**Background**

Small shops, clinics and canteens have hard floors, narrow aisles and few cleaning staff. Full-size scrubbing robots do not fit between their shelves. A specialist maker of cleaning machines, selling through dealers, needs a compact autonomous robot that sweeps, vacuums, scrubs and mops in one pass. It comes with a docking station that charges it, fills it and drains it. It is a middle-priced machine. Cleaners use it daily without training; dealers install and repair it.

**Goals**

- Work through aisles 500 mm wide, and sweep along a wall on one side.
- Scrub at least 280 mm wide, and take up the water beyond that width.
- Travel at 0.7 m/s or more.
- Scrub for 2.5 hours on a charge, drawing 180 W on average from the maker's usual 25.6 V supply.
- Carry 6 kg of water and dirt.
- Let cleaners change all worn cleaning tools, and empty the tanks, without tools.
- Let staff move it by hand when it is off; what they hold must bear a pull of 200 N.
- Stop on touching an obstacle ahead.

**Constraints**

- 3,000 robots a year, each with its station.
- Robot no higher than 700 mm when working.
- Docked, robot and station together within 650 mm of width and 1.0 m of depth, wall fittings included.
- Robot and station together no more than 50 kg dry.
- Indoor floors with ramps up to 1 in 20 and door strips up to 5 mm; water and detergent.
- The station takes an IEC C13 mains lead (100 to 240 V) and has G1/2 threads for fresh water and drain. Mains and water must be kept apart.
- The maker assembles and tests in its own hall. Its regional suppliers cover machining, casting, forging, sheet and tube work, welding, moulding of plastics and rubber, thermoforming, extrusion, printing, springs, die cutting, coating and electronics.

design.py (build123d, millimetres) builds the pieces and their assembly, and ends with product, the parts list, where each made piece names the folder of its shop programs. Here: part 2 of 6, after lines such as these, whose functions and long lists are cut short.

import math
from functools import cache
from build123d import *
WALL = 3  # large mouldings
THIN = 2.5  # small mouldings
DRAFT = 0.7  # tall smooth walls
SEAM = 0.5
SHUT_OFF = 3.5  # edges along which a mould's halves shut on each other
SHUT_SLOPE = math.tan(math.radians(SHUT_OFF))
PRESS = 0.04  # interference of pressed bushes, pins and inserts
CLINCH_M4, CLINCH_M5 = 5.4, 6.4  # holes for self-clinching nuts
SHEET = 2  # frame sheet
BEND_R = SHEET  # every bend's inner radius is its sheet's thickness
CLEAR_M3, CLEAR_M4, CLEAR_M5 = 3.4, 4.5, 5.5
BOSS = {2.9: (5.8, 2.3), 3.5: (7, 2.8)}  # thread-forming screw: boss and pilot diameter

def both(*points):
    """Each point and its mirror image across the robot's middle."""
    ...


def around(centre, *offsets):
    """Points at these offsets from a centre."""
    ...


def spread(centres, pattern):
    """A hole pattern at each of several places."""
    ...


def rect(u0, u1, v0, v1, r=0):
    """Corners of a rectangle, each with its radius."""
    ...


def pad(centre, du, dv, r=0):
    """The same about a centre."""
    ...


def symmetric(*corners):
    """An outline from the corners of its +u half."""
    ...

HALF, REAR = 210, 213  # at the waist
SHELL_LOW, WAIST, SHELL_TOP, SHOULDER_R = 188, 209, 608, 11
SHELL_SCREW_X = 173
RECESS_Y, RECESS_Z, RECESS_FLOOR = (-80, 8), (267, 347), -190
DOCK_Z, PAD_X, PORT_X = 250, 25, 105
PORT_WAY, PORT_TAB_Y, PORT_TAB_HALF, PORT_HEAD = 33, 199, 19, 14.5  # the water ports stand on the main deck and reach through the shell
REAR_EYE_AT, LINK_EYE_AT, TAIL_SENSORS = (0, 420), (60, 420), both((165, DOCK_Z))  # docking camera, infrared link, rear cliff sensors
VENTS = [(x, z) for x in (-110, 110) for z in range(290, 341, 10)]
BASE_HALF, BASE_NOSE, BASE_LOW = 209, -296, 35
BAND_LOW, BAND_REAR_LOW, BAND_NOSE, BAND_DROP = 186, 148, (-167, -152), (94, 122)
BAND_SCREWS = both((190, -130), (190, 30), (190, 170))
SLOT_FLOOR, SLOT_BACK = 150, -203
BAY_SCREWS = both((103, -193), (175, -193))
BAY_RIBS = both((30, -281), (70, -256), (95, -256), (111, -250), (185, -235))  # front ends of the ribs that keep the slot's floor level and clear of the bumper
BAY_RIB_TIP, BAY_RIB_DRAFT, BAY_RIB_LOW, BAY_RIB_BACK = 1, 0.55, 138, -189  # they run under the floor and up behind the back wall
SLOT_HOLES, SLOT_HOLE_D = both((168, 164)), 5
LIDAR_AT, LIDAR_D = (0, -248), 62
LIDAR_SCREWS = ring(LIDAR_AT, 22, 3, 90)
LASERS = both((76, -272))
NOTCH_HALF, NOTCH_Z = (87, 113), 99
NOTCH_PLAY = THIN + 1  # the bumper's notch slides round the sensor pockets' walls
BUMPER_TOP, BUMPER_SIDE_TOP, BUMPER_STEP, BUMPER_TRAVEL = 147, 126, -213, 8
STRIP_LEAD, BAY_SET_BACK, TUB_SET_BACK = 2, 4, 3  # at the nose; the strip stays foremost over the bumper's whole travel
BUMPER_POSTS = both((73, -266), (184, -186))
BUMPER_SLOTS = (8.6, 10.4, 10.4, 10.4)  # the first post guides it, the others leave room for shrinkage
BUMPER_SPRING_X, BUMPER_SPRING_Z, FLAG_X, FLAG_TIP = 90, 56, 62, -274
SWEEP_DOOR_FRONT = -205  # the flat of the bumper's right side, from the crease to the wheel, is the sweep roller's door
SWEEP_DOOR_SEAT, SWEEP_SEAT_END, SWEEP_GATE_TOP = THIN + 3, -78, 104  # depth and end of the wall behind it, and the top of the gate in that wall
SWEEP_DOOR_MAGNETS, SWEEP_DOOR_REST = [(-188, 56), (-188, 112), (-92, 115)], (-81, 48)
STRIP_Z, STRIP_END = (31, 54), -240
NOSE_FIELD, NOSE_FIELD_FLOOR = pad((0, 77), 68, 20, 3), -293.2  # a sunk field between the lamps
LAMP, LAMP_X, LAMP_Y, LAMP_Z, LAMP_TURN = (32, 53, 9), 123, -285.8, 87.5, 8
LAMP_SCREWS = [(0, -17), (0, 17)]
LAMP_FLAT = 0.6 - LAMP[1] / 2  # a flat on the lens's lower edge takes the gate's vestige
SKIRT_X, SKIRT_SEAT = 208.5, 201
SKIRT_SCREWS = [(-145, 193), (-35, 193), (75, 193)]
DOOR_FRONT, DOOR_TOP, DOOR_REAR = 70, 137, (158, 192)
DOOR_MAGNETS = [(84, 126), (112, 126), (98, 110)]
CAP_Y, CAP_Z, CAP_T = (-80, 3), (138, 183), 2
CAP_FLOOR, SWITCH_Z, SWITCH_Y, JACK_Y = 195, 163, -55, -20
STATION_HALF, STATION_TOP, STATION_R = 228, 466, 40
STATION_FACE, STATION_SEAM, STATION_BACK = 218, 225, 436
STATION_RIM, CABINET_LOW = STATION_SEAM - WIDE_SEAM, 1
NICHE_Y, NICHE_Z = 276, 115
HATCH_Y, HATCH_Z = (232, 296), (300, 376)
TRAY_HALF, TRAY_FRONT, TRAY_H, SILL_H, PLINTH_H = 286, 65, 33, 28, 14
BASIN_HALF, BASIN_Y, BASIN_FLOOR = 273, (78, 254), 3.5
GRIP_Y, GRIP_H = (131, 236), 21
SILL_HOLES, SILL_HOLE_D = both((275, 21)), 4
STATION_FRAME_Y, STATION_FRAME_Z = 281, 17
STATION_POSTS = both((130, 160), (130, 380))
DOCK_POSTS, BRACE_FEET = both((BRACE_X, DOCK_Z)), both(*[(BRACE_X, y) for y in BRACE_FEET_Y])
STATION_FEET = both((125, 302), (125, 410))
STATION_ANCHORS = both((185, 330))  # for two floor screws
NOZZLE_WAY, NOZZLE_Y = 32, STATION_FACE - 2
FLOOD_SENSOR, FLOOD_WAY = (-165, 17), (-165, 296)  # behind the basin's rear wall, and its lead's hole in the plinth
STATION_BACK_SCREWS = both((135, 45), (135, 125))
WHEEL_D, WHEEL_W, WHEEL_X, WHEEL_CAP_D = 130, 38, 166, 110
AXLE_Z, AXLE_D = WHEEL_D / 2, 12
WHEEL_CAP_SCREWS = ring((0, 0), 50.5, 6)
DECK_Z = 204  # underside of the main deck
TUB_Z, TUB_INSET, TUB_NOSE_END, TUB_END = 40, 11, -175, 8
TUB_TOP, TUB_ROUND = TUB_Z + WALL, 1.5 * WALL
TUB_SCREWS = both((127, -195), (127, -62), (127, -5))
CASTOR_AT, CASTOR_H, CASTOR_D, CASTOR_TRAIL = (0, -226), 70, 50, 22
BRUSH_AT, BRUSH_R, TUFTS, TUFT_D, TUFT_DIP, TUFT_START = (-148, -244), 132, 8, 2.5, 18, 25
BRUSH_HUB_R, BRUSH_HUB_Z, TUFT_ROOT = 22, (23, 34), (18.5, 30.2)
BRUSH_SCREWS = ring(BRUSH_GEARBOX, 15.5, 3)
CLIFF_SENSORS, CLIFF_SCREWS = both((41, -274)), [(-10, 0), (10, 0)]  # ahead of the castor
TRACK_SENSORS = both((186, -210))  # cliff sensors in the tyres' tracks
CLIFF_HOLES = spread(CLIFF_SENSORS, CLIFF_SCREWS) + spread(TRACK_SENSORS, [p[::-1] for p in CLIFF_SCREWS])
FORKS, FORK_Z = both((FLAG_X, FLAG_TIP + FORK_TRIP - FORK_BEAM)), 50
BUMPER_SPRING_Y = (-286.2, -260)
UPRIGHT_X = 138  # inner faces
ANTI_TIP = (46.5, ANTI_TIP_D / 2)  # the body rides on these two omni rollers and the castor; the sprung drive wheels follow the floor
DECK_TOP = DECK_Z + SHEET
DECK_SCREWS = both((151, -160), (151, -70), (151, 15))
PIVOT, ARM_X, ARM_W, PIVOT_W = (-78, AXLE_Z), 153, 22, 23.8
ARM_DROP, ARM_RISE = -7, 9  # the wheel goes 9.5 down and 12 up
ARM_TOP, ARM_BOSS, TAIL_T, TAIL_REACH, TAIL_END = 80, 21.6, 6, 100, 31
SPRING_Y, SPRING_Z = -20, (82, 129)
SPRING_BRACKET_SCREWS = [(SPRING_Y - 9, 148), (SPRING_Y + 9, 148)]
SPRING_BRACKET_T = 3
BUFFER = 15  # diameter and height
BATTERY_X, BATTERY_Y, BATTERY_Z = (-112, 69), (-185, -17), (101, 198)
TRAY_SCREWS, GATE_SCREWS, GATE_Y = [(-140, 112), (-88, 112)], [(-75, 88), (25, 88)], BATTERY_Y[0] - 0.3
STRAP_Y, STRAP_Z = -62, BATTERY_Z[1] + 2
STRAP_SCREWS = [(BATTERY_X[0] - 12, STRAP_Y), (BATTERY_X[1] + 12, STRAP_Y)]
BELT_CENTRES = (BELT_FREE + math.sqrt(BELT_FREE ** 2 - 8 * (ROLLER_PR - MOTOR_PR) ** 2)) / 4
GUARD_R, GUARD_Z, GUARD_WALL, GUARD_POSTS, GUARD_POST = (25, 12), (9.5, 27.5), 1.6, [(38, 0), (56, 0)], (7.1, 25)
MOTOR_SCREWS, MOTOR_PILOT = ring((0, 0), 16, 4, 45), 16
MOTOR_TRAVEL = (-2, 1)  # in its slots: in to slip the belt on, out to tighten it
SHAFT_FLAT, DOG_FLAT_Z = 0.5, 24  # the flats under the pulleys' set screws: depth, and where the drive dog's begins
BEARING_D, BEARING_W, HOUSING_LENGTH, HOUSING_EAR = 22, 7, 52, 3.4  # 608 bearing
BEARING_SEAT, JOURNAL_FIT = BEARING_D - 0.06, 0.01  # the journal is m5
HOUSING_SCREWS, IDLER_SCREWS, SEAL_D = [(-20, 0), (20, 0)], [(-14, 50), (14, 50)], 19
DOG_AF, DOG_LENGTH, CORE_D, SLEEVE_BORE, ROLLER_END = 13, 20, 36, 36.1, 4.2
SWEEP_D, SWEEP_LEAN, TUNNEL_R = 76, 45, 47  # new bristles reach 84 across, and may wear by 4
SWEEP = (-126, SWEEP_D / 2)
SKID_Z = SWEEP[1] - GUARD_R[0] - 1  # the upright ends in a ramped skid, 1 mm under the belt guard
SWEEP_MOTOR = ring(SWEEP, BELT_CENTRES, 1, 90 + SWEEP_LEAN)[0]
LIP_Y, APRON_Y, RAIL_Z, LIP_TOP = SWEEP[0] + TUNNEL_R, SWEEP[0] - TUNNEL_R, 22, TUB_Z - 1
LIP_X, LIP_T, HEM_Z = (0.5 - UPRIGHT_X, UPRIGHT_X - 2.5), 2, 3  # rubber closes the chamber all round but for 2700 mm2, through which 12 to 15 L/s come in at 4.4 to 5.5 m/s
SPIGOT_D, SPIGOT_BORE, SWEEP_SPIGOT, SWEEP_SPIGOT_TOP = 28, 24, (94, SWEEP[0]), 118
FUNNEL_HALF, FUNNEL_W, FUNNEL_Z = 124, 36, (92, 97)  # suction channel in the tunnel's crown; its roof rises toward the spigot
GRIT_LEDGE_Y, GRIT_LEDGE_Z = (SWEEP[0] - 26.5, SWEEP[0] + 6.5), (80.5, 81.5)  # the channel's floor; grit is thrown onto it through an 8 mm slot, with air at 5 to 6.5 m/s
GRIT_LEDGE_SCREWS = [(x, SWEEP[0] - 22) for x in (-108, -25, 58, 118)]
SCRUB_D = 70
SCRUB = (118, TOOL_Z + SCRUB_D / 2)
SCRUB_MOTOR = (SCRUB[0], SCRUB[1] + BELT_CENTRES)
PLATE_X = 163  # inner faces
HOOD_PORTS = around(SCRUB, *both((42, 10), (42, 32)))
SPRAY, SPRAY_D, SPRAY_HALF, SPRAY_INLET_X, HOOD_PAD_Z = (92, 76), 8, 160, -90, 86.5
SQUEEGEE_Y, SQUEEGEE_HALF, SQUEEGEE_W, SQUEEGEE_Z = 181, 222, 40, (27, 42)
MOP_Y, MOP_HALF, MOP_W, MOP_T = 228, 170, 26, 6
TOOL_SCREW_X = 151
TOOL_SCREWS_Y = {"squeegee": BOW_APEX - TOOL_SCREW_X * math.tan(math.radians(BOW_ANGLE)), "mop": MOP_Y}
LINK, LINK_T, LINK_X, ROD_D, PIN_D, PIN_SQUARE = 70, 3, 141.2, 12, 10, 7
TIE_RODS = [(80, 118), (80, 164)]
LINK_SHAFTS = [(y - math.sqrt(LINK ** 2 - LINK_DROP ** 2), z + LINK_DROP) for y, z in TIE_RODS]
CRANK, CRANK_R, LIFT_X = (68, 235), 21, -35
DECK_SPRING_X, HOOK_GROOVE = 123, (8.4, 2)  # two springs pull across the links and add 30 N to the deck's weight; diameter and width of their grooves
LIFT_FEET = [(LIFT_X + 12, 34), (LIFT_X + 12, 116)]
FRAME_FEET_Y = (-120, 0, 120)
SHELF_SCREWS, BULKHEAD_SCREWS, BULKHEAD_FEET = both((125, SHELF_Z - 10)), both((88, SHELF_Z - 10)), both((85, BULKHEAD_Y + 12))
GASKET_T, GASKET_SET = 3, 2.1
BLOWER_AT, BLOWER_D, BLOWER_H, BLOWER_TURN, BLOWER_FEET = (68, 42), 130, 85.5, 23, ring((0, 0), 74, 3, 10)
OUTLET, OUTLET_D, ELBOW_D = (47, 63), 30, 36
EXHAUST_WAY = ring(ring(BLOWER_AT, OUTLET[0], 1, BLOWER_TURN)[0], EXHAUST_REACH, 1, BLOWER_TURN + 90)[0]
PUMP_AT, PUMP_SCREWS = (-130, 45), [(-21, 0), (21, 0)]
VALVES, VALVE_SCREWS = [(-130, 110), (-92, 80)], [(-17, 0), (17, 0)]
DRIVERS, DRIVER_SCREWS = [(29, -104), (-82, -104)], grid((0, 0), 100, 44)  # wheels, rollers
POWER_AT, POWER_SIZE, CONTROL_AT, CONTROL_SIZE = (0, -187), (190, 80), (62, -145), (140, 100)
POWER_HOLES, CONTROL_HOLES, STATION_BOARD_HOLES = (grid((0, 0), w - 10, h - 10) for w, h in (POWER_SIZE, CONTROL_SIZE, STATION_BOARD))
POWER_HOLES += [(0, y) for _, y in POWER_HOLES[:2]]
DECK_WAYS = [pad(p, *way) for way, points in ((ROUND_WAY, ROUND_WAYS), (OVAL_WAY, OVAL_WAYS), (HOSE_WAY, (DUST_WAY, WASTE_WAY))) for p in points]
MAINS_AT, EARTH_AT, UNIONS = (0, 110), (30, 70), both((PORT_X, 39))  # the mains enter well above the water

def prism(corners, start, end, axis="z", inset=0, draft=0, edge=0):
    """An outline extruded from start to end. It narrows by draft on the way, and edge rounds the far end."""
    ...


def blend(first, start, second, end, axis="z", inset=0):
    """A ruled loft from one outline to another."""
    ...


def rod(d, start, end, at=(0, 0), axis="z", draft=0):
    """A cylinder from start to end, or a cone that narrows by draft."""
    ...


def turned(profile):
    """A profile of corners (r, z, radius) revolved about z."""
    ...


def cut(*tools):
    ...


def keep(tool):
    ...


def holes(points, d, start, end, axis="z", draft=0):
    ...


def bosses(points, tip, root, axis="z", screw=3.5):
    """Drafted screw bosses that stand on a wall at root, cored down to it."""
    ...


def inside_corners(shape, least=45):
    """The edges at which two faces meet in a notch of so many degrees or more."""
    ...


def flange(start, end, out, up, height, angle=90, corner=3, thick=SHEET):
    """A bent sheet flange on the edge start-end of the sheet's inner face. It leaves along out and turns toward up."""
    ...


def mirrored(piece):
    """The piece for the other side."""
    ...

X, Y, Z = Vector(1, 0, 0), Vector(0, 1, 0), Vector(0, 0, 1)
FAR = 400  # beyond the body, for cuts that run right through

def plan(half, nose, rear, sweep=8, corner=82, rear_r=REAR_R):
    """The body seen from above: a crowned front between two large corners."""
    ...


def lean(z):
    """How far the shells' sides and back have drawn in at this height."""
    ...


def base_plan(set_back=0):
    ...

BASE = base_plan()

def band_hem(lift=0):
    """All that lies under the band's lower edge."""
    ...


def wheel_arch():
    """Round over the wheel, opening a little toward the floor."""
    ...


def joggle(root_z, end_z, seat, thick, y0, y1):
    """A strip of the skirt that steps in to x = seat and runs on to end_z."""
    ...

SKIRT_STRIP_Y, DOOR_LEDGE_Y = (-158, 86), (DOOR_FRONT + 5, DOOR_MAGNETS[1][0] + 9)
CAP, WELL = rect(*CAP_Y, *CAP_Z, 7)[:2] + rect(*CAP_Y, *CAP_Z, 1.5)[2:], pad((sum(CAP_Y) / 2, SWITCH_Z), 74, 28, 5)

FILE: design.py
def make_left_skirt():
    low = BUMPER_SIDE_TOP + 0.8
    side = [(BUMPER_STEP + BUMPER_TRAVEL + 0.5, low), (-66, low), (-39, 108), (1, 80), (DOOR_FRONT, 96), (DOOR_FRONT, DOOR_TOP, 3), (154, DOOR_TOP), (154, WAIST),
            (SLOT_BACK + 3, WAIST), (SLOT_BACK + 3, BUMPER_TOP), (BUMPER_STEP + BUMPER_TRAVEL + 0.5, BUMPER_TOP)]
    with BuildPart() as skirt:
        add(prism(side, SKIRT_X - THIN, SKIRT_X, "x"))
        keep(band_hem(-SEAM))
        cut(wheel_arch())
        add(joggle(BAND_LOW - SEAM, DECK_Z - 3, SKIRT_SEAT, THIN, *SKIRT_STRIP_Y))
        add(joggle(DOOR_TOP, DOOR_MAGNETS[-1][1] - 8, SKIRT_X - THIN - 6, WALL, *DOOR_LEDGE_Y))
        fillet([e for e in inside_corners(skirt) if e.length > 2 * THIN], THIN / 2)
        holes(SKIRT_SCREWS, CLEAR_M4, 195, 205, "x")
        holes(DOOR_MAGNETS, 8.1, 195, 205, "x")
    return skirt.part


def service_pocket(inset):
    """A shallow seat for the cap, with a well for switch and socket that clears the wheel."""
    start = -SKIRT_X - 1 + 2 * (inset < 0)
    with BuildPart() as form:
        add([prism(CAP, start, CAP_T - SKIRT_X - inset, "x", inset, 1), prism(WELL, start, -CAP_FLOOR - inset, "x", inset, 1, 1 - inset)])
        fillet(inside_corners(form), 1)
    return form.part


def make_right_skirt():
    with BuildPart() as skirt:
        add(mirrored(make_left_skirt()))
        add(service_pocket(-2))
        cut(service_pocket(0))
        cut(prism(pad((sum(CAP_Y) / 2, CAP_Z[0]), 24, 6, 2), -SKIRT_X - 1, -SKIRT_X + 1, "x"))  # nail notch
        cut(prism(pad((SWITCH_Y, SWITCH_Z), 19.2, 13), -CAP_FLOOR - 1, -CAP_FLOOR + 4, "x"), rod(8.2, -CAP_FLOOR - 1, -CAP_FLOOR + 4, (JACK_Y, SWITCH_Z), "x"))
    return skirt.part


def make_service_cap():
    back = CAP_T - SKIRT_X
    with BuildPart() as cap:
        add([prism(CAP, back, -SKIRT_X, "x", 0.5, edge=0.8), prism(WELL, back, back + 5, "x", -0.25, 1)])
        cut(prism(WELL, back + 5, back, "x", 2, 1))
    return cap.part


def door_form(inset):
    """The side of the base as it turns in toward the squeegee."""
    rear = lambda z: DOOR_REAR[0] + (DOOR_REAR[1] - DOOR_REAR[0]) * (z - BASE_LOW) / (DOOR_TOP - BASE_LOW)
    return blend(rect(0, SKIRT_X, -100, rear(-30), 40), -30, rect(0, SKIRT_X, -100, rear(WAIST), 40), WAIST, "z", inset)


DOOR_EDGE_X = 197


def make_left_door():
    inside = SKIRT_X - THIN
    with BuildPart() as door:
        add(door_form(0))
        cut(door_form(THIN))
        keep(prism(rect(DOOR_FRONT + 0.8, FAR, BASE_LOW + 1, DOOR_TOP - 0.8, 3), DOOR_EDGE_X, FAR, "x"))
        add([rod(11.5, inside + 0.5, inside - 3, p, "x", 1) for p in DOOR_MAGNETS])
        holes(DOOR_MAGNETS, 8.1, inside - 3, inside, "x")
    return door.part


def make_right_door():
    return mirrored(make_left_door())


@cache
def bumper_form(inset):
    seat = SLOT_FLOOR * math.tan(math.radians(DRAFT)) + SWEEP_DOOR_SEAT - BASE_HALF
    with BuildPart() as form:
        add(prism(BASE, SLOT_FLOOR, BASE_LOW + inset, "z", inset, DRAFT))
        cut(prism(rect(-FAR, seat, SWEEP_DOOR_FRONT - 2, FAR), 0, WAIST, "z", -inset, DRAFT))
    return form.part


def sweep_gates():
    """The gate through which the sweep roller is drawn out, and the room for the tyre behind the door's seat."""
    front, rear, flare = SWEEP[0] - SWEEP_D / 2 - 1, SWEEP[0] + SWEEP_D / 2, SWEEP_GATE_TOP * SHUT_SLOPE
    return [prism([(front - flare, 0), (rear + flare, 0), (rear, SWEEP_GATE_TOP, 10), (front, SWEEP_GATE_TOP, 10)], -FAR, -190, "x"),
            prism(rect(-FAR, -185, SWEEP_SEAT_END, FAR), 0, WAIST, draft=SHUT_OFF)]


def bumper_rim(drop=0):
    """All that lies over the bumper's upper edge."""
    top, side = BUMPER_TOP - drop, BUMPER_SIDE_TOP - drop
    flare = (NOTCH_HALF[1] - NOTCH_HALF[0]) / (SLOT_FLOOR - NOTCH_Z)
    half, sill = NOTCH_HALF[0] + NOTCH_PLAY, NOTCH_Z - NOTCH_PLAY - drop
    with BuildPart() as rim:
        add(prism([(-FAR, top), (BUMPER_STEP - 1, top), (BUMPER_STEP, side), (-74, side), (-38, side - 25), (0, side - 25), (1, 0), (FAR, 0), (FAR, FAR), (-FAR, FAR)], -FAR, FAR, "x"))
        add(prism(symmetric((half, sill, 3), (half + 70 * flare, sill + 70)), -FAR, -240, "y"))
    return rim.part


def lamp_place(side):
    turn = math.radians(side * LAMP_TURN)
    return Plane((side * LAMP_X, LAMP_Y, LAMP_Z), (math.cos(turn), math.sin(turn), 0), (math.sin(turn), -math.cos(turn), 0)).location


def lamp_seat(start, end, inset=0):
    return prism(pad((0, 0), *LAMP), start, end, "z", inset - start * math.tan(math.radians(12)), -12)


def bumper_windows():
    return [*[lamp_place(side) * lamp_seat(-4.5, 90) for side in (-1, 1)], prism(NOSE_FIELD, NOSE_FIELD_FLOOR, NOSE_FIELD_FLOOR - 90, "y", draft=-2)]


def bumper_blank():
    with BuildPart() as skin:
        add(bumper_form(0))
        cut(bumper_form(WALL))
        fillet(inside_corners(skin), WALL / 2)
    with BuildPart() as bumper:
        ribs = [(x + u, -279, BUMPER_SPRING_Z + 5) for x in (-BUMPER_SPRING_X, BUMPER_SPRING_X) for u in (-6.3, 6.3)]
        add([prism(rect(x - 0.9, x + 0.9, -FAR, end), BASE_LOW + 2, top, draft=0.6) for x, end, top in ribs + both((FLAG_X, FLAG_TIP, 56))])  # spring cheeks and sensor flags
        keep(bumper_form(1))
        add(skin.part)
        cut(bumper_rim())
        cut(wheel_arch(), *bumper_windows())
        cut(*sweep_gates())
        floor = (BASE_LOW - 1, BASE_LOW + WALL + 0.5)
        nose = symmetric((53, -281, 10), (58, -254, 6), (106, -254, 4), (118, -270, 10), (150, -268, 16), (172, -244, 20), (172, -174, 4))
        cut(prism([*nose[:7], (202, -174, 3), (202, 0), (-197, 0), (-197, -174, 3), *nose[7:]], *floor))
        cut(*[prism(rect(x - wide / 2, x + wide / 2, y - 4 - BUMPER_TRAVEL, y + 4, 3.9), *floor) for (x, y), wide in zip(BUMPER_POSTS, BUMPER_SLOTS)])
        cut(*[prism(rect(x - 6, x + 6, y - 6 - BUMPER_TRAVEL, y + 6, 4), *floor) for x, y in TRACK_SENSORS])
    return bumper.part


def make_bumper():
    with BuildPart() as bumper:
        add(bumper_blank())
        cut(*[SWEEP_DOOR_PLACE * rod(8.1, SWEEP_DOOR_SEAT - 1, SWEEP_DOOR_SEAT + WALL + 1, p, "x") for p in SWEEP_DOOR_MAGNETS])
    return bumper.part


def make_sweep_door():
    """About the bumper's outer face, x pointing in. A finger under its lower edge pulls it off its magnets."""
    with BuildPart() as door:
        add(prism([(SWEEP_DOOR_FRONT - 1, BASE_LOW), (0, BASE_LOW), (0, BUMPER_SIDE_TOP + 1), (SWEEP_DOOR_FRONT, BUMPER_SIDE_TOP + 1)], 0, THIN, "x"))
        cut(bumper_rim(), wheel_arch())
        add([rod(d, THIN - 0.5, SWEEP_DOOR_SEAT, p, "x", 1) for d, points in ((11.5, SWEEP_DOOR_MAGNETS), (2.5, [SWEEP_DOOR_REST])) for p in points])
        holes(SWEEP_DOOR_MAGNETS, 8.1, SWEEP_DOOR_SEAT, THIN, "x")
    return door.part


def strip_form(inset):
    return prism(base_plan(-STRIP_LEAD), STRIP_Z[1], STRIP_Z[0] + inset, "z", inset - 2, DRAFT, 2.5 - inset)


def make_bumper_strip():
    with BuildPart() as strip:
        add(strip_form(0))
        chamfer(strip.faces().sort_by(Axis.Z)[-1].edges(), 1.5)
        cut(bumper_form(0), prism(BASE, 0, BASE_LOW + 1, inset=5), prism(rect(-FAR, FAR, STRIP_END, FAR), 0, FAR))
    return strip.part


def make_lamp_lens():
    with BuildPart() as lens:
        add(lamp_seat(-2.5, 0.5, 0.15))  # leaves a bond line in the bumper's window
        keep(prism(rect(-FAR, FAR, LAMP_FLAT, FAR), 0.5, -2.5, draft=12))
        bosses(LAMP_SCREWS, -11, -2.5, screw=2.9)
    return lens.part


@cache
def bay_form(inset):
    """The slot's floor with its back wall, and the two sensor pockets beside the lidar's pedestal."""
    with BuildPart() as form:
        add(prism([(-FAR, 0), (FAR, 0), (FAR, DECK_Z - inset), (SLOT_BACK + 1 + inset, DECK_Z - inset), (SLOT_BACK + inset, SLOT_FLOOR - inset, 2 + inset),
                   (-FAR, SLOT_FLOOR - inset)], -FAR, FAR, "x"))
        mouth = symmetric((NOTCH_HALF[1], -450), (NOTCH_HALF[1], -257, 8), (60, -257, 6), (46, -282, 14))
        floor = symmetric((NOTCH_HALF[0], -450), (NOTCH_HALF[0], -261, 4), (66, -261, 4), (60, -285, 14))
        cut(blend(mouth, SLOT_FLOOR + 0.5 - inset, floor, NOTCH_Z - inset, "z", -inset))
    return form.part


def bay_rib(x, y):
    """A fin with draft on all four sides, before it is trimmed to the bay's walls."""
    lean = (DECK_Z - BAY_RIB_LOW) * math.tan(math.radians(BAY_RIB_DRAFT))
    section = lambda start, end: [(start, BAY_RIB_LOW), (end, BAY_RIB_LOW), (end + lean, DECK_Z), (start - lean, DECK_Z)]
    with BuildPart() as rib:
        add(prism(section(x - BAY_RIB_TIP / 2, x + BAY_RIB_TIP / 2), -FAR, 0, "y"))
        keep(prism(section(y, BAY_RIB_BACK), -FAR, FAR, "x"))
    return rib.part


def lidar_bay_blank():
    with BuildPart() as reach:
        add(prism(base_plan(BAY_SET_BACK), NOTCH_Z - 10, BAND_LOW, inset=0.3, draft=DRAFT))
        keep(prism(rect(-FAR, FAR, -FAR, SLOT_BACK - 2.5), 0, FAR))
        add(prism(base_plan(BAY_SET_BACK), BUMPER_TOP, DECK_Z + 1, inset=3.5))
        keep(prism(rect(-FAR, FAR, -FAR, BAY_SCREWS[0][1] + 6), 0, FAR))
    with BuildPart() as ribs:
        add([bay_rib(*front) for front in BAY_RIBS])
        keep(bay_form(THIN / 2))
    with BuildPart() as bay:
        add(bay_form(0))
        cut(bay_form(THIN))
        fillet(inside_corners(bay), THIN / 2)
        keep(reach.part)
        add(ribs.part)
        fillet([root for root in inside_corners(bay) if abs(root.center().X) < max(BAY_RIBS)[0] + THIN], THIN / 4)
        add([rod(7.4, DECK_Z - 1, DECK_Z - 11, p, draft=1) for p in BAY_SCREWS])
        holes(BAY_SCREWS, BOSS[3.5][1], DECK_Z, DECK_Z - 9, draft=0.55)
        holes(LIDAR_SCREWS, CLEAR_M3, BUMPER_TOP, SLOT_FLOOR + 1)
        holes([LIDAR_AT], 12, BUMPER_TOP, SLOT_FLOOR + 1)
        holes([(x, y - 3) for x, y in LASERS], CLEAR_M3, NOTCH_Z - 4, NOTCH_Z + 1)
        holes([(x, y + 4.5) for x, y in LASERS], 5, NOTCH_Z - 4, NOTCH_Z + 1)
    return bay.part


def make_lidar_bay():
    with BuildPart() as bay:
        add(lidar_bay_blank())
        holes(SLOT_HOLES, SLOT_HOLE_D, SLOT_BACK - 1, SLOT_BACK + 5, "y")
    return bay.part


def wheel_cap_form(inset):
    r = WHEEL_CAP_D / 2 - inset
    with BuildPart() as form:
        add(turned([(0, 0), (r, 0), (r - 0.2, 3.5 - inset, 1), (r - 11, 6.5 - inset, 25), (0, 7.5 - inset)]))
        holes(WHEEL_CAP_SCREWS, 6.4 + 1.6 * inset, 2 - 1.2 * inset, 9, draft=-3)
    return form.part


def make_wheel_cap():
    with BuildPart() as cap:
        add(wheel_cap_form(0))
        cut(wheel_cap_form(2))
        holes(WHEEL_CAP_SCREWS, CLEAR_M3, -1, 3)
    return cap.part


# ================================================================ station covers
STATION = rect(-STATION_HALF, STATION_HALF, -100, STATION_TOP, STATION_R)
HATCH = rect(*HATCH_Y, *HATCH_Z, 8)


def cabinet_form(inset):
    return prism(STATION, STATION_SEAM, STATION_BACK - inset, "y", inset, DRAFT, 8 - inset)


def niche(inset=0):
    """The room under the station's front for the robot's mop."""
    return prism([(0, -200), (NICHE_Y, -200), (NICHE_Y, NICHE_Z, 3), (0, NICHE_Z + NICHE_Y * SHUT_SLOPE)], -FAR, FAR, "x", -inset)


def hatch_window():
    return prism(HATCH, -STATION_HALF + 5, -FAR, "x", 0, -1)


def under_cabinet():
    return prism(rect(-FAR, FAR, 0, 2 * FAR), -200, CABINET_LOW)


def make_station_cabinet():
    with BuildPart() as cabinet:
        add(cabinet_form(0))
        cut(cabinet_form(WALL), niche(), hatch_window(), under_cabinet())
        holes(STATION_BACK_SCREWS, CLEAR_M4, STATION_BACK - 5, STATION_BACK + 1, "y")
        cut(*[prism(pad(p, 42, 36, 8), STATION_BACK - 5, STATION_BACK + 1, "y") for p in (MAINS_AT, *UNIONS)])  # mains, water and drain
        cut(*[prism(pad((x, z + 80), 80, 4, 1.5), STATION_BACK - 5, STATION_BACK + 1, "y") for x, z in VENTS])
    return cabinet.part


def station_front_form(inset):
    with BuildPart() as form:
        add(prism(STATION, STATION_RIM, STATION_FACE + inset, "y", inset, 2, 5 - inset))
        add(prism(rect(-STATION_HALF + 5, STATION_HALF - 5, -100, NICHE_Z + 20), STATION_RIM - WALL / 2, NICHE_Y + 10, "y", draft=1))
        cut(niche(inset))
    return form.part


def make_station_front():
    with BuildPart() as front:
        add(station_front_form(0))
        cut(station_front_form(WALL), prism(rect(-FAR, FAR, 0, FAR), -200, PLINTH_H + 1))
        fillet(max(inside_corners(front), key=lambda e: e.length), WALL / 2)  # where the niche's roof meets the face
        through = (STATION_FACE - 1, STATION_FACE + 4, "y")
        holes(STATION_POSTS + DOCK_POSTS, CLEAR_M4, *through)
        holes([*both((PAD_X, DOCK_Z)), (0, DOCK_Z), LINK_EYE_AT], 12.4, *through)
        holes(both((PORT_X, DOCK_Z)), NOZZLE_WAY, *through)
    return front.part


def hatch_form(inset):
    """About the cabinet's outer face, x pointing in."""
    return prism(HATCH, 5, inset - THIN, "x", inset + 0.1, 1 if inset else -1, inset / 2)


def make_station_hatch():
    with BuildPart() as hatch:
        add([hatch_form(0), prism(HATCH, 0, -THIN, "x", -3.5, edge=1.5)])
        cut(hatch_form(THIN))
    return hatch.part


@cache
def tray_form(inset):
    with BuildPart() as form:
        add(prism(rect(-TRAY_HALF, TRAY_HALF, TRAY_FRONT, NICHE_Y - SEAM, 5), 0, TRAY_H - inset, "z", inset, 1.5))
        add(prism(rect(-STATION_HALF + 7, STATION_HALF - 7, NICHE_Y - 12, STATION_BACK - 5, 8), 0, PLINTH_H - inset, "z", inset, 1.5))
        cut(prism(rect(-BASIN_HALF, BASIN_HALF, *BASIN_Y, 8), TRAY_H + 1, BASIN_FLOOR - inset, "z", -inset, 2, 2 + inset))
        cut(prism(symmetric((BASIN_HALF - 32, SILL_H), (BASIN_HALF - 8, TRAY_H + 1), (BASIN_HALF - 8, 60)), 0, BASIN_Y[0] + 20, "y", -inset))
    return form.part


def tray_grips():
    return [prism(rect(x - 5, x + 5, *GRIP_Y), -1, GRIP_H, draft=SHUT_OFF) for x in (-TRAY_HALF + 1, TRAY_HALF - 1)]


def station_tray_blank():
    with BuildPart() as tray:
        add(tray_form(0))
        cut(tray_form(WALL))
        fillet(inside_corners(tray), WALL / 2)
        cut(*tray_grips())
        add([rod(7.4, PLINTH_H - 1, end, p, draft=1) for p in STATION_FEET for end in (0, STATION_FRAME_Z)])
        holes(STATION_FEET, BOSS[3.5][1], STATION_FRAME_Z, 2, draft=0.55)
        add([rod(12, PLINTH_H - 1, 0, p, draft=1) for p in STATION_ANCHORS])
        holes(STATION_ANCHORS, 6.8, PLINTH_H, 0, draft=0.55)
        holes([FLOOD_WAY], 10, PLINTH_H - WALL - 1, PLINTH_H + 1)
    return tray.part


def make_station_tray():
    with BuildPart() as tray:
        add(station_tray_blank())
        holes(SILL_HOLES, SILL_HOLE_D, TRAY_FRONT, TRAY_FRONT + 5, "y")
    return tray.part


def leaning(x, y, z, turn):
    """The place of a cover on a drafted side wall, turned about the point (x, y, z)."""
    return Pos(x, y, z) * Rot(*turn) * Pos(0, -y, -z)


RECESS_PLACE = leaning(lean(sum(RECESS_Z) / 2) - HALF, 0, sum(RECESS_Z) / 2, (0, DRAFT, 0))
HATCH_PLACE = leaning(-STATION_HALF, STATION_SEAM, 0, (0, 0, -DRAFT))
SWEEP_DOOR_PLACE = leaning(-BASE_HALF, 0, SLOT_FLOOR, (0, -DRAFT, 0))


def aim(at, way, x_dir=None):
    """The place of a piece whose own z points this way."""
    return Plane(at, x_dir or (Y if abs(Vector(way).X) > 0.9 else X), way).location


# ================================================================ chassis
def funnel_form(inset):
    low, high = FUNNEL_Z
    x, r = SWEEP_SPIGOT[0], FUNNEL_W / 2
    with BuildPart() as form:
        add(prism(pad((0, SWEEP[0]), 2 * FUNNEL_HALF, FUNNEL_W, 8), SWEEP_D - 6, high, "z", inset, 2))
        keep(prism([(-FUNNEL_HALF, 0), (FUNNEL_HALF, 0), (FUNNEL_HALF, high), (x - r, high), (-FUNNEL_HALF, low)], -FAR, FAR, "y", inset))
        fillet([e for e in form.edges() if e.bounding_box().min.Z > GRIT_LEDGE_Z[1]], TUB_ROUND - inset)
    return form.part


def rebate_form(inset):
    """The grit ledge's seat."""
    rebate = rect(-FUNNEL_HALF - 6, FUNNEL_HALF + 6, GRIT_LEDGE_Y[0] - 5.5, GRIT_LEDGE_Y[1], 6)
    return prism(rebate, SWEEP_D - 14, GRIT_LEDGE_Z[1] + WALL - inset, "z", inset, 2, TUB_ROUND - inset)


def tub_form(inset):
    """The floor with the castor's dome and the sweep roller's tunnel."""
    with BuildPart() as form:
        add(prism(rect(-FAR, FAR, -FAR, FAR), -20, TUB_TOP - inset))
        add(Pos(*CASTOR_AT) * turned([(0, 30), (54 - inset, 30), (39 - 0.7 * inset, CASTOR_H + WALL - inset, 9 - inset), (0, CASTOR_H + WALL - inset)]))
        for body in (rod(2 * (TUNNEL_R - inset), -FAR, FAR, SWEEP, "x"), rebate_form(inset), funnel_form(inset)):
            add(body)
            fillet(inside_corners(form, 5), WALL / 2)
    return form.part


def sweep_bore():
    return rod(SPIGOT_BORE, SWEEP_SPIGOT_TOP, 50, SWEEP_SPIGOT, draft=-1)


def make_chassis_tub():
    seat = BUMPER_SPRING_Y[1]
    springs = (-BUMPER_SPRING_X, BUMPER_SPRING_X)
    with BuildPart() as blank:
        add(prism(base_plan(TUB_SET_BACK), TUB_Z - 1, 100, inset=TUB_INSET))
        cut(prism(rect(-FAR, FAR, TUB_NOSE_END, FAR), 0, 110))
        add(prism(rect(SEAM - UPRIGHT_X, UPRIGHT_X - SEAM, TUB_NOSE_END - 10, TUB_END, 4), TUB_Z - 1, SWEEP_SPIGOT_TOP + 1, draft=DRAFT))
        cut(*[prism(rect(x - 9, x + 9, -FAR, seat - 10, 2), 0, 110) for x in springs], *[prism(rect(x - 2.5, x + 2.5, -FAR, y - 12, 2), 0, 110) for x, y in FORKS])
    with BuildPart() as tub:
        add(tub_form(0))
        add(rod(SPIGOT_D, SWEEP_SPIGOT_TOP, FUNNEL_Z[0], SWEEP_SPIGOT, draft=-1))
        ribs = [rect(-112, 112, y - 1, y + 1) for y in (-60, -28, 4)] + [rect(x - 1, x + 1, -99, 4) for x in (-70, 0, 70)]
        ribs += [rect(x - 1, x + 1, -240, -161) for x in (-70, 70)] + [rect(s * 44, s * 108, -215, -213) for s in (-1, 1)]
        add([prism(rib, TUB_TOP - 1, TUB_TOP + 9, draft=1) for rib in ribs])
        cut(tub_form(WALL), sweep_bore())
        keep(blank.part)
        add([prism(rect(-136, 136, y, y + s * THIN), TUB_Z + 1, RAIL_Z, draft=0.6) for y, s in ((LIP_Y, 1), (APRON_Y, -1))])  # rails for the pickup lip and the apron
        fillet(inside_corners(tub), WALL / 4)
        add([rod(6.2, GRIT_LEDGE_Z[1] + 2, GRIT_LEDGE_Z[1] + 11.5, p, draft=1) for p in GRIT_LEDGE_SCREWS])
        holes(GRIT_LEDGE_SCREWS, BOSS[2.9][1], GRIT_LEDGE_Z[1], GRIT_LEDGE_Z[1] + 9.5, draft=0.55)
        for x in springs:
            add(prism(rect(x - 8, x + 8, seat - 0.1, seat + THIN), TUB_TOP - 1, BUMPER_SPRING_Z + 7, draft=0.6))
            add([prism(rect(x + u - 0.9, x + u + 0.9, seat - 8, seat + 12), TUB_TOP - 1, BUMPER_SPRING_Z + 5, draft=0.6) for u in (-6.3, 6.3)])
            add(prism(rect(x - 0.9, x + 0.9, seat - 8, seat + 1), TUB_TOP - 1, BUMPER_SPRING_Z - 5.1, draft=0.6))
        for p in BUMPER_POSTS:
            add([rod(14, TUB_Z + 1, BASE_LOW + WALL + 0.2, p, draft=1), rod(8, TUB_Z, BASE_LOW - 0.3, p, draft=0.6), rod(7.4, TUB_Z + 1, TUB_TOP + 3, p, draft=1)])
        holes(BUMPER_POSTS, BOSS[3.5][1], BASE_LOW - 0.3, TUB_TOP + 1.2, draft=0.55)
        bosses(FORKS, FORK_Z, TUB_TOP, screw=2.9)
        floor = (TUB_Z - 1, TUB_TOP + 1)
        holes(TUB_SCREWS, CLEAR_M5, *floor)
        holes([BRUSH_AT], 12.4, *floor)
        holes(CLIFF_SENSORS + TRACK_SENSORS, 8.4, *floor)
        holes(around(BRUSH_AT, *BRUSH_SCREWS) + CLIFF_HOLES, CLEAR_M3, *floor)
        holes([CASTOR_AT], 8.4, CASTOR_H - 1, CASTOR_H + 4)
    return tub.part


def make_pickup_lip():
    """About its rail, z across the robot. Its ramp leads what the bristles throw up into the tunnel."""
    knee, toe = RAIL_Z - 2, 0.5
    reach, slant = LIP_T + knee - toe, LIP_T * math.sqrt(2)
    with BuildPart() as lip:
        add(prism([(0, LIP_TOP), (-LIP_T, LIP_TOP), (-LIP_T, knee, 3), (-reach, toe), (slant - reach, toe), (0, knee + LIP_T - slant, 3 + LIP_T)], *LIP_X))
    return lip.part


def make_sweep_apron():
    """Closes the chamber's front. Its hem rises where the side brush hands the litter in, and at two gates."""
    (right, left), top = LIP_X, LIP_TOP
    with BuildPart() as apron:
        add(prism([(right, 15, 1), (-115, 13, 20), (-60, HEM_Z, 20), (left, HEM_Z, 1), (left, top, 1), (right, top, 1)], 0, LIP_T / 2))
        cut(*[prism(pad((x, HEM_Z), 14, 14, 3), 0, LIP_T) for x in (10, 80)])
    return apron.part


def make_end_flap():
    """Closes the chamber's end, about the roller's axis."""
    r, hem = SWEEP_D / 2 + 0.5, HEM_Z - SWEEP[1]
    with BuildPart() as flap:
        add(prism([(-r, hem + 11, 1), (-6, hem, 10), (r, hem, 1), (r, r, r - 0.5), (-r, r, r - 0.5)], 0, LIP_T))
        cut(prism(pad((0, 0), HOUSING_LENGTH, DOG_FLANGE_D + 4, 8), 0, LIP_T))
    return flap.part


def make_grit_ledge():
    """Its notch under the port lets larger litter through."""
    with BuildPart() as ledge:
        add(prism(rect(-FUNNEL_HALF, FUNNEL_HALF, *GRIT_LEDGE_Y, 2), *GRIT_LEDGE_Z))
        cut(prism(pad((SWEEP_SPIGOT[0], GRIT_LEDGE_Y[1]), 30, 24, 4), *GRIT_LEDGE_Z))
        holes(GRIT_LEDGE_SCREWS, CLEAR_M3, *GRIT_LEDGE_Z)
    return ledge.part


def brush_hub_form(inset):
    low, top = BRUSH_HUB_Z
    return turned([(0, low + inset * 0.6), (BRUSH_HUB_R - 0.3 - inset, low + inset * 0.6, 2), (BRUSH_HUB_R - inset, top), (0, top)])


def tuft_places():
    """Each tuft's root, z along the bristles."""
    return [Rot(0, 0, TUFT_START + k * 360 / TUFTS) * Pos(TUFT_ROOT[0], 0, TUFT_ROOT[1]) * Rot(0, 90 + TUFT_DIP, 0) for k in range(TUFTS)]


def d_shaft(d, flat, start, end):
    """A shaft with one flat, which lies toward +y."""
    return rod(d, start, end) - prism(rect(-d, d, flat, d), start, end)


def brush_hub_blank():
    low, top = BRUSH_HUB_Z
    with BuildPart() as hub:
        add(brush_hub_form(0))
        cut(brush_hub_form(4.4))
        add(rod(12, low + 1, top, draft=1))
        cut(rod(6.12, top, low, draft=0.55) - prism(rect(-6, 6, 2.46, 6), low, top, draft=0.55))  # grips the gear motor's 6 mm D shaft
    return hub.part


def make_brush_hub():
    with BuildPart() as hub:
        add(brush_hub_blank())
        cut(*[place * rod(TUFT_D, -2, 8) for place in tuft_places()])
    return hub.part

def drive_holes(roller, motor, x):
    """A side plate's holes for the roller's seal and bearing housing and its belt guard, and the slots for its motor."""
    through, belt = (x, x + SHEET, "x"), toward(x, roller, motor)
    near, far = (BELT_CENTRES + travel for travel in MOTOR_TRAVEL)
    holes([roller], SEAL_D, *through)
    holes(around(roller, *HOUSING_SCREWS), CLINCH_M4, *through)
    cut(*[belt * rod(GUARD_POST[0], 0, SHEET, p) for p in GUARD_POSTS])
    for (u, v), r in (((0, 0), MOTOR_PILOT / 2 + 0.25), *[(p, CLEAR_M4 / 2) for p in MOTOR_SCREWS]):
        cut(belt * prism(rect(near + u - r, far + u + r, v - r, v + r, r), 0, SHEET))


def idler_holes(roller, d, x):
    """A side plate's gate through which the roller is drawn out, and the holes for its thumb screws' nuts."""
    cut(prism(rect(roller[0] - d / 2 - 1, roller[0] + d / 2 + 1, -100, roller[1] + d / 2 + 1, d / 2 + 1), x, x + SHEET, "x"))
    holes(around(roller, *IDLER_SCREWS), CLINCH_M4, x, x + SHEET, "x")


BEND = BEND_R + SHEET  # from a flange's outer face to where its bend begins


def lower_upright():
    x, low, top = UPRIGHT_X, TUB_TOP + BEND, DECK_Z - BEND
    through = (x, x + SHEET, "x")
    skid = [(APRON_Y, low), (APRON_Y, RAIL_Z, 2), (SWEEP[0] - 14, SKID_Z, 10), (SWEEP[0] + 14, SKID_Z, 10), (LIP_Y, RAIL_Z, 2), (LIP_Y, low)]
    with BuildPart() as upright:
        add(prism([(-213, low), *skid, (TUB_END + 3, low), (TUB_END + 3, TUB_Z - 6, 3),
                   (ANTI_TIP[0] - 12, 9, 5), (ANTI_TIP[0] + 9, 9, 8), (ANTI_TIP[0] + 9, 36, 8), (32, 80, 10), (32, top), (-182, top), (-182, 140, 5), (-213, 122, 5)], *through))
        for y0, y1 in ((-213, APRON_Y - 8), (LIP_Y + 5, TUB_END - 1)):
            flange((x, y0, low), (x, y1, low), -Z, -X, 22)
        flange((x + SHEET, -182, top), (x + SHEET, 32, top), Z, X, 22)
        holes([PIVOT], PIN_D + 0.1, *through)
        holes(LINK_SHAFTS, 12, *through)
        holes(TRAY_SCREWS, CLEAR_M4, *through)
        holes(SPRING_BRACKET_SCREWS, CLINCH_M4, *through)
        holes(arm_stops(), CLINCH_M5, *through)
        holes([ANTI_TIP], 6.2, *through)
        holes(TUB_SCREWS, CLINCH_M5, TUB_TOP, low)
        holes(DECK_SCREWS, CLINCH_M5, top, DECK_Z)
        cut(prism(pad((-0.5, AXLE_Z + 2), 10, 31, 5), *through), prism(rect(-160, -55, 135, 182, 10), *through))
    return upright.part


def make_left_upright():
    with BuildPart() as upright:
        add(lower_upright())
        drive_holes(SWEEP, SWEEP_MOTOR, UPRIGHT_X)
    return upright.part


def make_right_upright():
    with BuildPart() as upright:
        add(lower_upright())
        idler_holes(SWEEP, SWEEP_D, UPRIGHT_X)
    return mirrored(upright.part)


def arm_stops():
    """The stops under and over the wheel arm's tail. On a level floor it floats between them, with 95 N on the tyre."""
    reaches = [Vector(TAIL_REACH, math.copysign((TAIL_T + BUFFER) / 2, turn)).rotate(Axis.Z, turn) for turn in (ARM_DROP, ARM_RISE)]
    return around(PIVOT, *[(p.X, p.Y) for p in reaches])


AXLE_SET_SCREWS_X = (-5.5, 5.5)


def wheel_arm_casting():
    """Alike on both sides of its parting, x = 0, so that one casting serves left and right."""
    beam = [(PIVOT[0], AXLE_Z - 7), (-3, AXLE_Z - 8), (3, AXLE_Z + 9), (-9, ARM_TOP, 6), (-36, ARM_TOP, 20), (PIVOT[0], AXLE_Z + 7)]
    pocket = [(PIVOT[0] + 12, AXLE_Z - 3.5, 2), (-4, AXLE_Z - 4.5, 2), (-2, AXLE_Z + 8, 2), (-10, ARM_TOP - 2.6, 3), (-36, ARM_TOP - 2.6, 10), (PIVOT[0] + 12, AXLE_Z + 5, 2)]
    seat = SPRING_Z[0]
    with BuildPart() as arm:
        add(prism(beam, 0, 8, "x", draft=2))
        cut(prism(pocket, 8, 2, "x", draft=4, edge=1))
        add([rod(21, 0, PIVOT_W / 2, PIVOT, "x", 2), rod(ARM_BOSS, 0, ARM_W / 2, (0, AXLE_Z), "x", 2)])
        add(prism(pad((TAIL_END / 2, AXLE_Z), TAIL_END, TAIL_T, 1), 0, 9, "x", draft=2))
        holes([PIVOT, (0, AXLE_Z)], 11, 0, PIVOT_W, "x", -1.2)
        mirror(about=Plane.YZ)
        add(Pos(0, SPRING_Y) * Rot(0, 0, 90) * turned([(0, seat - 4), (11, seat - 3), (11, seat - 0.2), (7.4, seat), (6.8, seat + 1.7), (0, seat + 2)]))
    return arm.part


def make_wheel_arm():
    with BuildPart() as arm:
        add(wheel_arm_casting())
        holes([PIVOT, (0, AXLE_Z)], 12, -PIVOT_W, PIVOT_W, "x")
        holes([(x, 0) for x in AXLE_SET_SCREWS_X], 5, AXLE_Z - 15, AXLE_Z)
    return arm.part


def make_spring_bracket():
    """About the spring's axis on the upright's outer face, x pointing out."""
    thick, half = SPRING_BRACKET_T, 19
    low = SPRING_Z[1] + 2 * thick
    with BuildPart() as bracket:
        add(prism(symmetric((half, low), (half, 160, 4)), 0, thick, "x"))
        flange((thick, -half, low), (thick, half, low), -Z, X, 24, thick=thick)
        holes([(y - SPRING_Y, z) for y, z in SPRING_BRACKET_SCREWS], CLEAR_M4, 0, thick, "x")
        holes([(ARM_X - UPRIGHT_X - SHEET, 0)], CLINCH_M4, SPRING_Z[1], low)
    return bracket.part


END_THREAD, END_DRILL, END_CHAMFER = 12, 16, 0.5  # M5 in each end of a cross rod
PIN_PLAY = 0.02  # a side
PIVOT_ROD = (ROD_D, UPRIGHT_X, ARM_X + PIVOT_W / 2 + 1.2)  # diameter, and half lengths to the shoulder and to the end
TIE_ROD = (ROD_D, LINK_X - 1.2, PLATE_X)
LINK_SHAFT = (PIN_D, DECK_SPRING_X - 6, LINK_X + LINK_T - 0.2)


def cross_rod(d, shoulder, half):
    pin, c = PIN_D / 2 - PIN_PLAY, END_CHAMFER
    end = [(d / 2, shoulder), (pin, shoulder), (pin, half - c), (pin - c, half),
           (2.5, half), (2.5, half - END_THREAD), (2.1, half - END_THREAD), (2.1, half - END_DRILL), (0, half - END_DRILL - 1.26)]
    with BuildPart() as bar:
        add(turned(end + [(r, -z) for r, z in reversed(end)]))
    return bar.part


def make_pivot_rod():
    return cross_rod(*PIVOT_ROD)


def make_tie_rod():
    return cross_rod(*TIE_ROD)


def make_link_shaft():
    """Its square ends are pressed into the links, so that both sides of the deck rise as one."""
    (root, wide), side = HOOK_GROOVE, PIN_SQUARE + PRESS
    with BuildPart() as shaft:
        add(cross_rod(*LINK_SHAFT))
        for s in (-1, 1):
            cut(rod(2 * PIN_D, s * LINK_X, s * FAR) - prism(pad((0, 0), side, side), s * LINK_X, s * FAR))
            cut(Pos(0, 0, s * DECK_SPRING_X - wide / 2) * washer(root, 2 * PIN_D, wide))
    return shaft.part


def make_battery_tray():
    """The pack slides out of it to the front."""
    top, x = BATTERY_Z[0], UPRIGHT_X - BEND
    front, rear = GATE_Y + BEND, BATTERY_Y[1] - BEND_R + 0.3
    with BuildPart() as tray:
        add(prism([(-x, front, 4), (BATTERY_X[1] + 3, front, 4), (BATTERY_X[1] + 3, -160, 4), (x, -160, 4), (x, rear, 4), (-x, rear, 4)], top - SHEET, top))  # notched for the sweep motor
        for s in (-1, 1):
            flange((s * x, -155, top), (s * x, -55, top), X * s, Z, 21)
            holes(TRAY_SCREWS, CLINCH_M4, s * x, s * FAR, "x")
        flange((-90, rear, top), (40, rear, top), Y, Z, 16)
        flange((-90, front, top - SHEET), (40, front, top - SHEET), -Y, -Z, 21)
        holes(GATE_SCREWS, CLINCH_M4, GATE_Y, front, "y")
        holes(STRAP_SCREWS, CLINCH_M4, top - SHEET, top)
        holes([(SWEEP_SPIGOT[0], SWEEP_SPIGOT[1] + 2)], 44, top - SHEET, top)
    return tray.part


def make_battery_gate():
    through = (GATE_Y - SHEET, GATE_Y, "y")
    with BuildPart() as gate:
        add(prism(rect(-90, 40, BATTERY_Z[0] - 21, BATTERY_Z[0] + 16, 4), *through))
        holes(GATE_SCREWS, CLEAR_M4, *through)
    return gate.part


def make_battery_pad():
    with BuildPart() as foam:
        add(prism(pad((0, 0), 70, 26, 2), 0, GASKET_T))
    return foam.part


def make_battery_strap():
    (x0, x1), low, top, y0, y1 = BATTERY_X, BATTERY_Z[0], STRAP_Z, STRAP_Y - 14, STRAP_Y + 14
    with BuildPart() as strap:
        add(prism(rect(x0 + BEND_R - 0.3, x1 - BEND_R + 0.3, y0, y1), top, top + SHEET))
        for x, s in ((x0 - 0.3, -1), (x1 + 0.3, 1)):
            flange((x - s * BEND_R, y0, top), (x - s * BEND_R, y1, top), X * s, -Z, top + SHEET - low - BEND, corner=0)
            flange((x + s * SHEET, y0, low + BEND), (x + s * SHEET, y1, low + BEND), -Z, X * s, 19)
        holes(STRAP_SCREWS, CLEAR_M4, low, low + SHEET)
    return strap.part


FRAME_FEET = both(*[(SHELL_SCREW_X - 1, y) for y in FRAME_FEET_Y])


def make_main_deck():
    x, through = SKIRT_SEAT - BEND, (DECK_Z, DECK_TOP)
    with BuildPart() as deck:
        add(prism(plan(x, -283, REAR - 8, corner=76, rear_r=18), *through))
        for s in (-1, 1):
            flange((s * x, SKIRT_STRIP_Y[0], DECK_Z), (s * x, SKIRT_STRIP_Y[1], DECK_Z), X * s, -Z, 20)
            holes(SKIRT_SCREWS, CLINCH_M4, s * x, s * FAR, "x")
            x0, x1, root = s * PORT_X - PORT_TAB_HALF, s * PORT_X + PORT_TAB_HALF, PORT_TAB_Y - BEND
            cut(prism([(x0 - 3, FAR), (x0 - 3, root - 3, 1), (x0, root - 3, 1), (x0, root), (x1, root), (x1, root - 3, 1), (x1 + 3, root - 3, 1), (x1 + 3, FAR)], *through))
            flange((x0, root, DECK_TOP), (x1, root, DECK_TOP), Y, Z, DOCK_Z + PORT_TAB_HALF - DECK_Z, corner=8)
        holes(both((PORT_X, DOCK_Z)), 22.3, PORT_TAB_Y - SHEET, PORT_TAB_Y, "y")
        holes(DECK_SCREWS, CLEAR_M5, *through)
        holes(BAY_SCREWS, 3.9, *through)
        holes(around(POWER_AT, *POWER_HOLES), 4.2, *through)
        holes(BAND_SCREWS + FRAME_FEET + BULKHEAD_FEET + LIFT_FEET + around(BLOWER_AT, *BLOWER_FEET) + around(PUMP_AT, *PUMP_SCREWS)
              + spread(VALVES, VALVE_SCREWS) + spread(DRIVERS, DRIVER_SCREWS), CLINCH_M4, *through)
        holes([EXHAUST_WAY], ELBOW_D + 1, *through)
        cut(*[prism(way, *through) for way in DECK_WAYS], prism(pad((LIFT_X + 18, TIE_RODS[1][0] - 3), 16, 46, 4), *through))
    return deck.part


# ================================================================ rollers and wet deck
def bearing_housing_blank():
    """On a side plate's outer face, z = 0."""
    with BuildPart() as housing:
        add([prism(pad((0, 0), HOUSING_LENGTH, 13, 6), 0, HOUSING_EAR, draft=1), rod(28, 0, 9, draft=1)])
        cut(rod(BEARING_D - 0.4, 0, BEARING_W, draft=1), rod(SEAL_D, 0, 9), rod(BEARING_D + 1, 0, 1, draft=45))
        holes(HOUSING_SCREWS, CLEAR_M4, 0, HOUSING_EAR)
    return housing.part


def make_bearing_housing():
    with BuildPart() as housing:
        add(bearing_housing_blank())
        cut(rod(BEARING_SEAT, 0, BEARING_W))
    return housing.part


def make_idler_plate():
    with BuildPart() as plate:
        add(prism(symmetric((12, -14, 8), (36, -3, 6), (36, 30, 10), (22, 58, 6)), 0, SHEET))
        holes([(0, 0)], SEAL_D, 0, SHEET)
        holes(HOUSING_SCREWS, CLINCH_M4, 0, SHEET)
        holes(IDLER_SCREWS, CLEAR_M4, 0, SHEET)
    return plate.part


DOG_FLANGE_D, DOG_FLANGE_Z, DOG_NECK_D, JOURNAL_D, CLIP_GROOVE = 20, -1.7, 12, 8, (9, 9.9, 7.6)  # 608 bore; DIN 471 8 x 0.8
JOURNAL_R = (JOURNAL_D + JOURNAL_FIT) / 2, JOURNAL_D / 2 - JOURNAL_FIT  # tight in the bearing, free in the pulley
DRIVE_DOG, IDLER_DOG = (-4, 32), (-4 - SHEET, 12.5)  # z of the roller's shoulder and of the journal's end


def dog(shoulder, end):
    """A roller's stub shaft; z = 0 is the inner face of the plate that carries its bearing."""
    (seat, r), (g0, g1, groove), tip = JOURNAL_R, CLIP_GROOVE, shoulder - DOG_LENGTH
    with BuildPart() as shaft:
        with BuildSketch(Plane.XY.offset(tip)):
            RegularPolygon(DOG_AF / 2, 6, major_radius=False)
        extrude(amount=DOG_LENGTH)
        keep(turned([(0, tip), (6, tip), (8, tip + 2), (8, shoulder), (0, shoulder)]))
        add(turned([(0, shoulder), (DOG_FLANGE_D / 2, shoulder), (DOG_FLANGE_D / 2, DOG_FLANGE_Z), (DOG_NECK_D / 2, DOG_FLANGE_Z), (DOG_NECK_D / 2, SHEET), (seat, SHEET),
                    (seat, g0), (groove / 2, g0), (groove / 2, g1), (r, g1), (r, end - 0.5), (r - 0.5, end), (0, end)]))
    return shaft.part


def screw_flat(d, start, end):
    """The flat for a set screw, toward +x."""
    cut(prism(rect(d / 2 - SHAFT_FLAT, d, -d, d), start, end))


def make_drive_dog():
    with BuildPart() as shaft:
        add(dog(*DRIVE_DOG))
        screw_flat(JOURNAL_D, DOG_FLAT_Z, DRIVE_DOG[1])
    return shaft.part


def make_idler_dog():
    return dog(*IDLER_DOG)


def guard_form(inset):
    """About the roller's axis, x toward the motor."""
    (big, small), (rim, top) = GUARD_R, GUARD_Z
    flare = math.tan(math.pi / 4 + math.asin((big - small) / BELT_CENTRES) / 2)
    loop = [(-big, -big * flare, big), (BELT_CENTRES + small, -small / flare, small), (BELT_CENTRES + small, small / flare, small), (-big, big * flare, big)]
    with BuildPart() as form:
        add([prism(loop, rim, top - inset, "z", inset, 1, 2.4 - inset), rod(28 - 2 * inset, top - 3, top + 7.5 - inset, draft=2)])
    return form.part


def make_belt_guard():
    with BuildPart() as guard:
        add(guard_form(0))
        cut(guard_form(GUARD_WALL))
        fillet(inside_corners(guard), GUARD_WALL / 2)
        add([rod(9, GUARD_Z[1] - 1, GUARD_POST[1], p, draft=2) for p in GUARD_POSTS])
        holes(GUARD_POSTS, CLEAR_M4, GUARD_POST[1], GUARD_Z[1])
    return guard.part


def roller_core(half):
    with BuildPart() as core:
        with BuildSketch():
            Circle(CORE_D / 2)
            Circle(CORE_D / 2 - 1.5, mode=Mode.SUBTRACT)
            with PolarLocations(12.3, 3, 90):
                Rectangle(9.6, 1.5)
            RegularPolygon(DOG_AF / 2 + 1.7, 6, major_radius=False)
            RegularPolygon(DOG_AF / 2 + 0.1, 6, major_radius=False, mode=Mode.SUBTRACT)
        extrude(amount=half - ROLLER_END, both=True)
    return core.part


def make_scrub_core():
    return roller_core(PLATE_X)


def make_sweep_core():
    return roller_core(UPRIGHT_X)


def deck_plate():
    """Squeegee and mop are clamped finger-tight in a slot that is open at the back: if an end catches, they pull out."""
    x, foot, tail = PLATE_X, SQUEEGEE_Z[1] + BEND, MOP_Y + 7
    through = (x, x + SHEET, "x")
    with BuildPart() as plate:
        add(prism([(69, 33, 4), (90, 33), (96, 24, 4), (140, 24, 4), (146, 33), (159, 33, 2), (159, foot - 2), (166, foot - 2), (166, foot), (tail, foot), (tail, 62, 5),
                   (176, 72, 10), (150, 160, 14), (92, 174, 10), (69, 174, 8)], *through))
        flange((x, 169, foot), (x, tail, foot), -Z, -X, 26)
        holes(TIE_RODS, CLEAR_M5, *through)
        holes(HOOD_PORTS, CLEAR_M4, *through)
        r = CLEAR_M4 / 2
        cut(prism(rect(TOOL_SCREW_X - r, TOOL_SCREW_X + r, TOOL_SCREWS_Y["squeegee"] - r, FAR, r), SQUEEGEE_Z[1], foot))
    return plate.part


def make_left_deck_plate():
    with BuildPart() as plate:
        add(deck_plate())
        drive_holes(SCRUB, SCRUB_MOTOR, PLATE_X)
    return plate.part


def make_right_deck_plate():
    with BuildPart() as plate:
        add(deck_plate())
        idler_holes(SCRUB, SCRUB_D, PLATE_X)
    return mirrored(plate.part)


SPRAY_WAY = (Vector(0, *SCRUB) - Vector(0, *SPRAY)).normalized()
PORT_CORE, PORT_THREAD = 3.3, 12
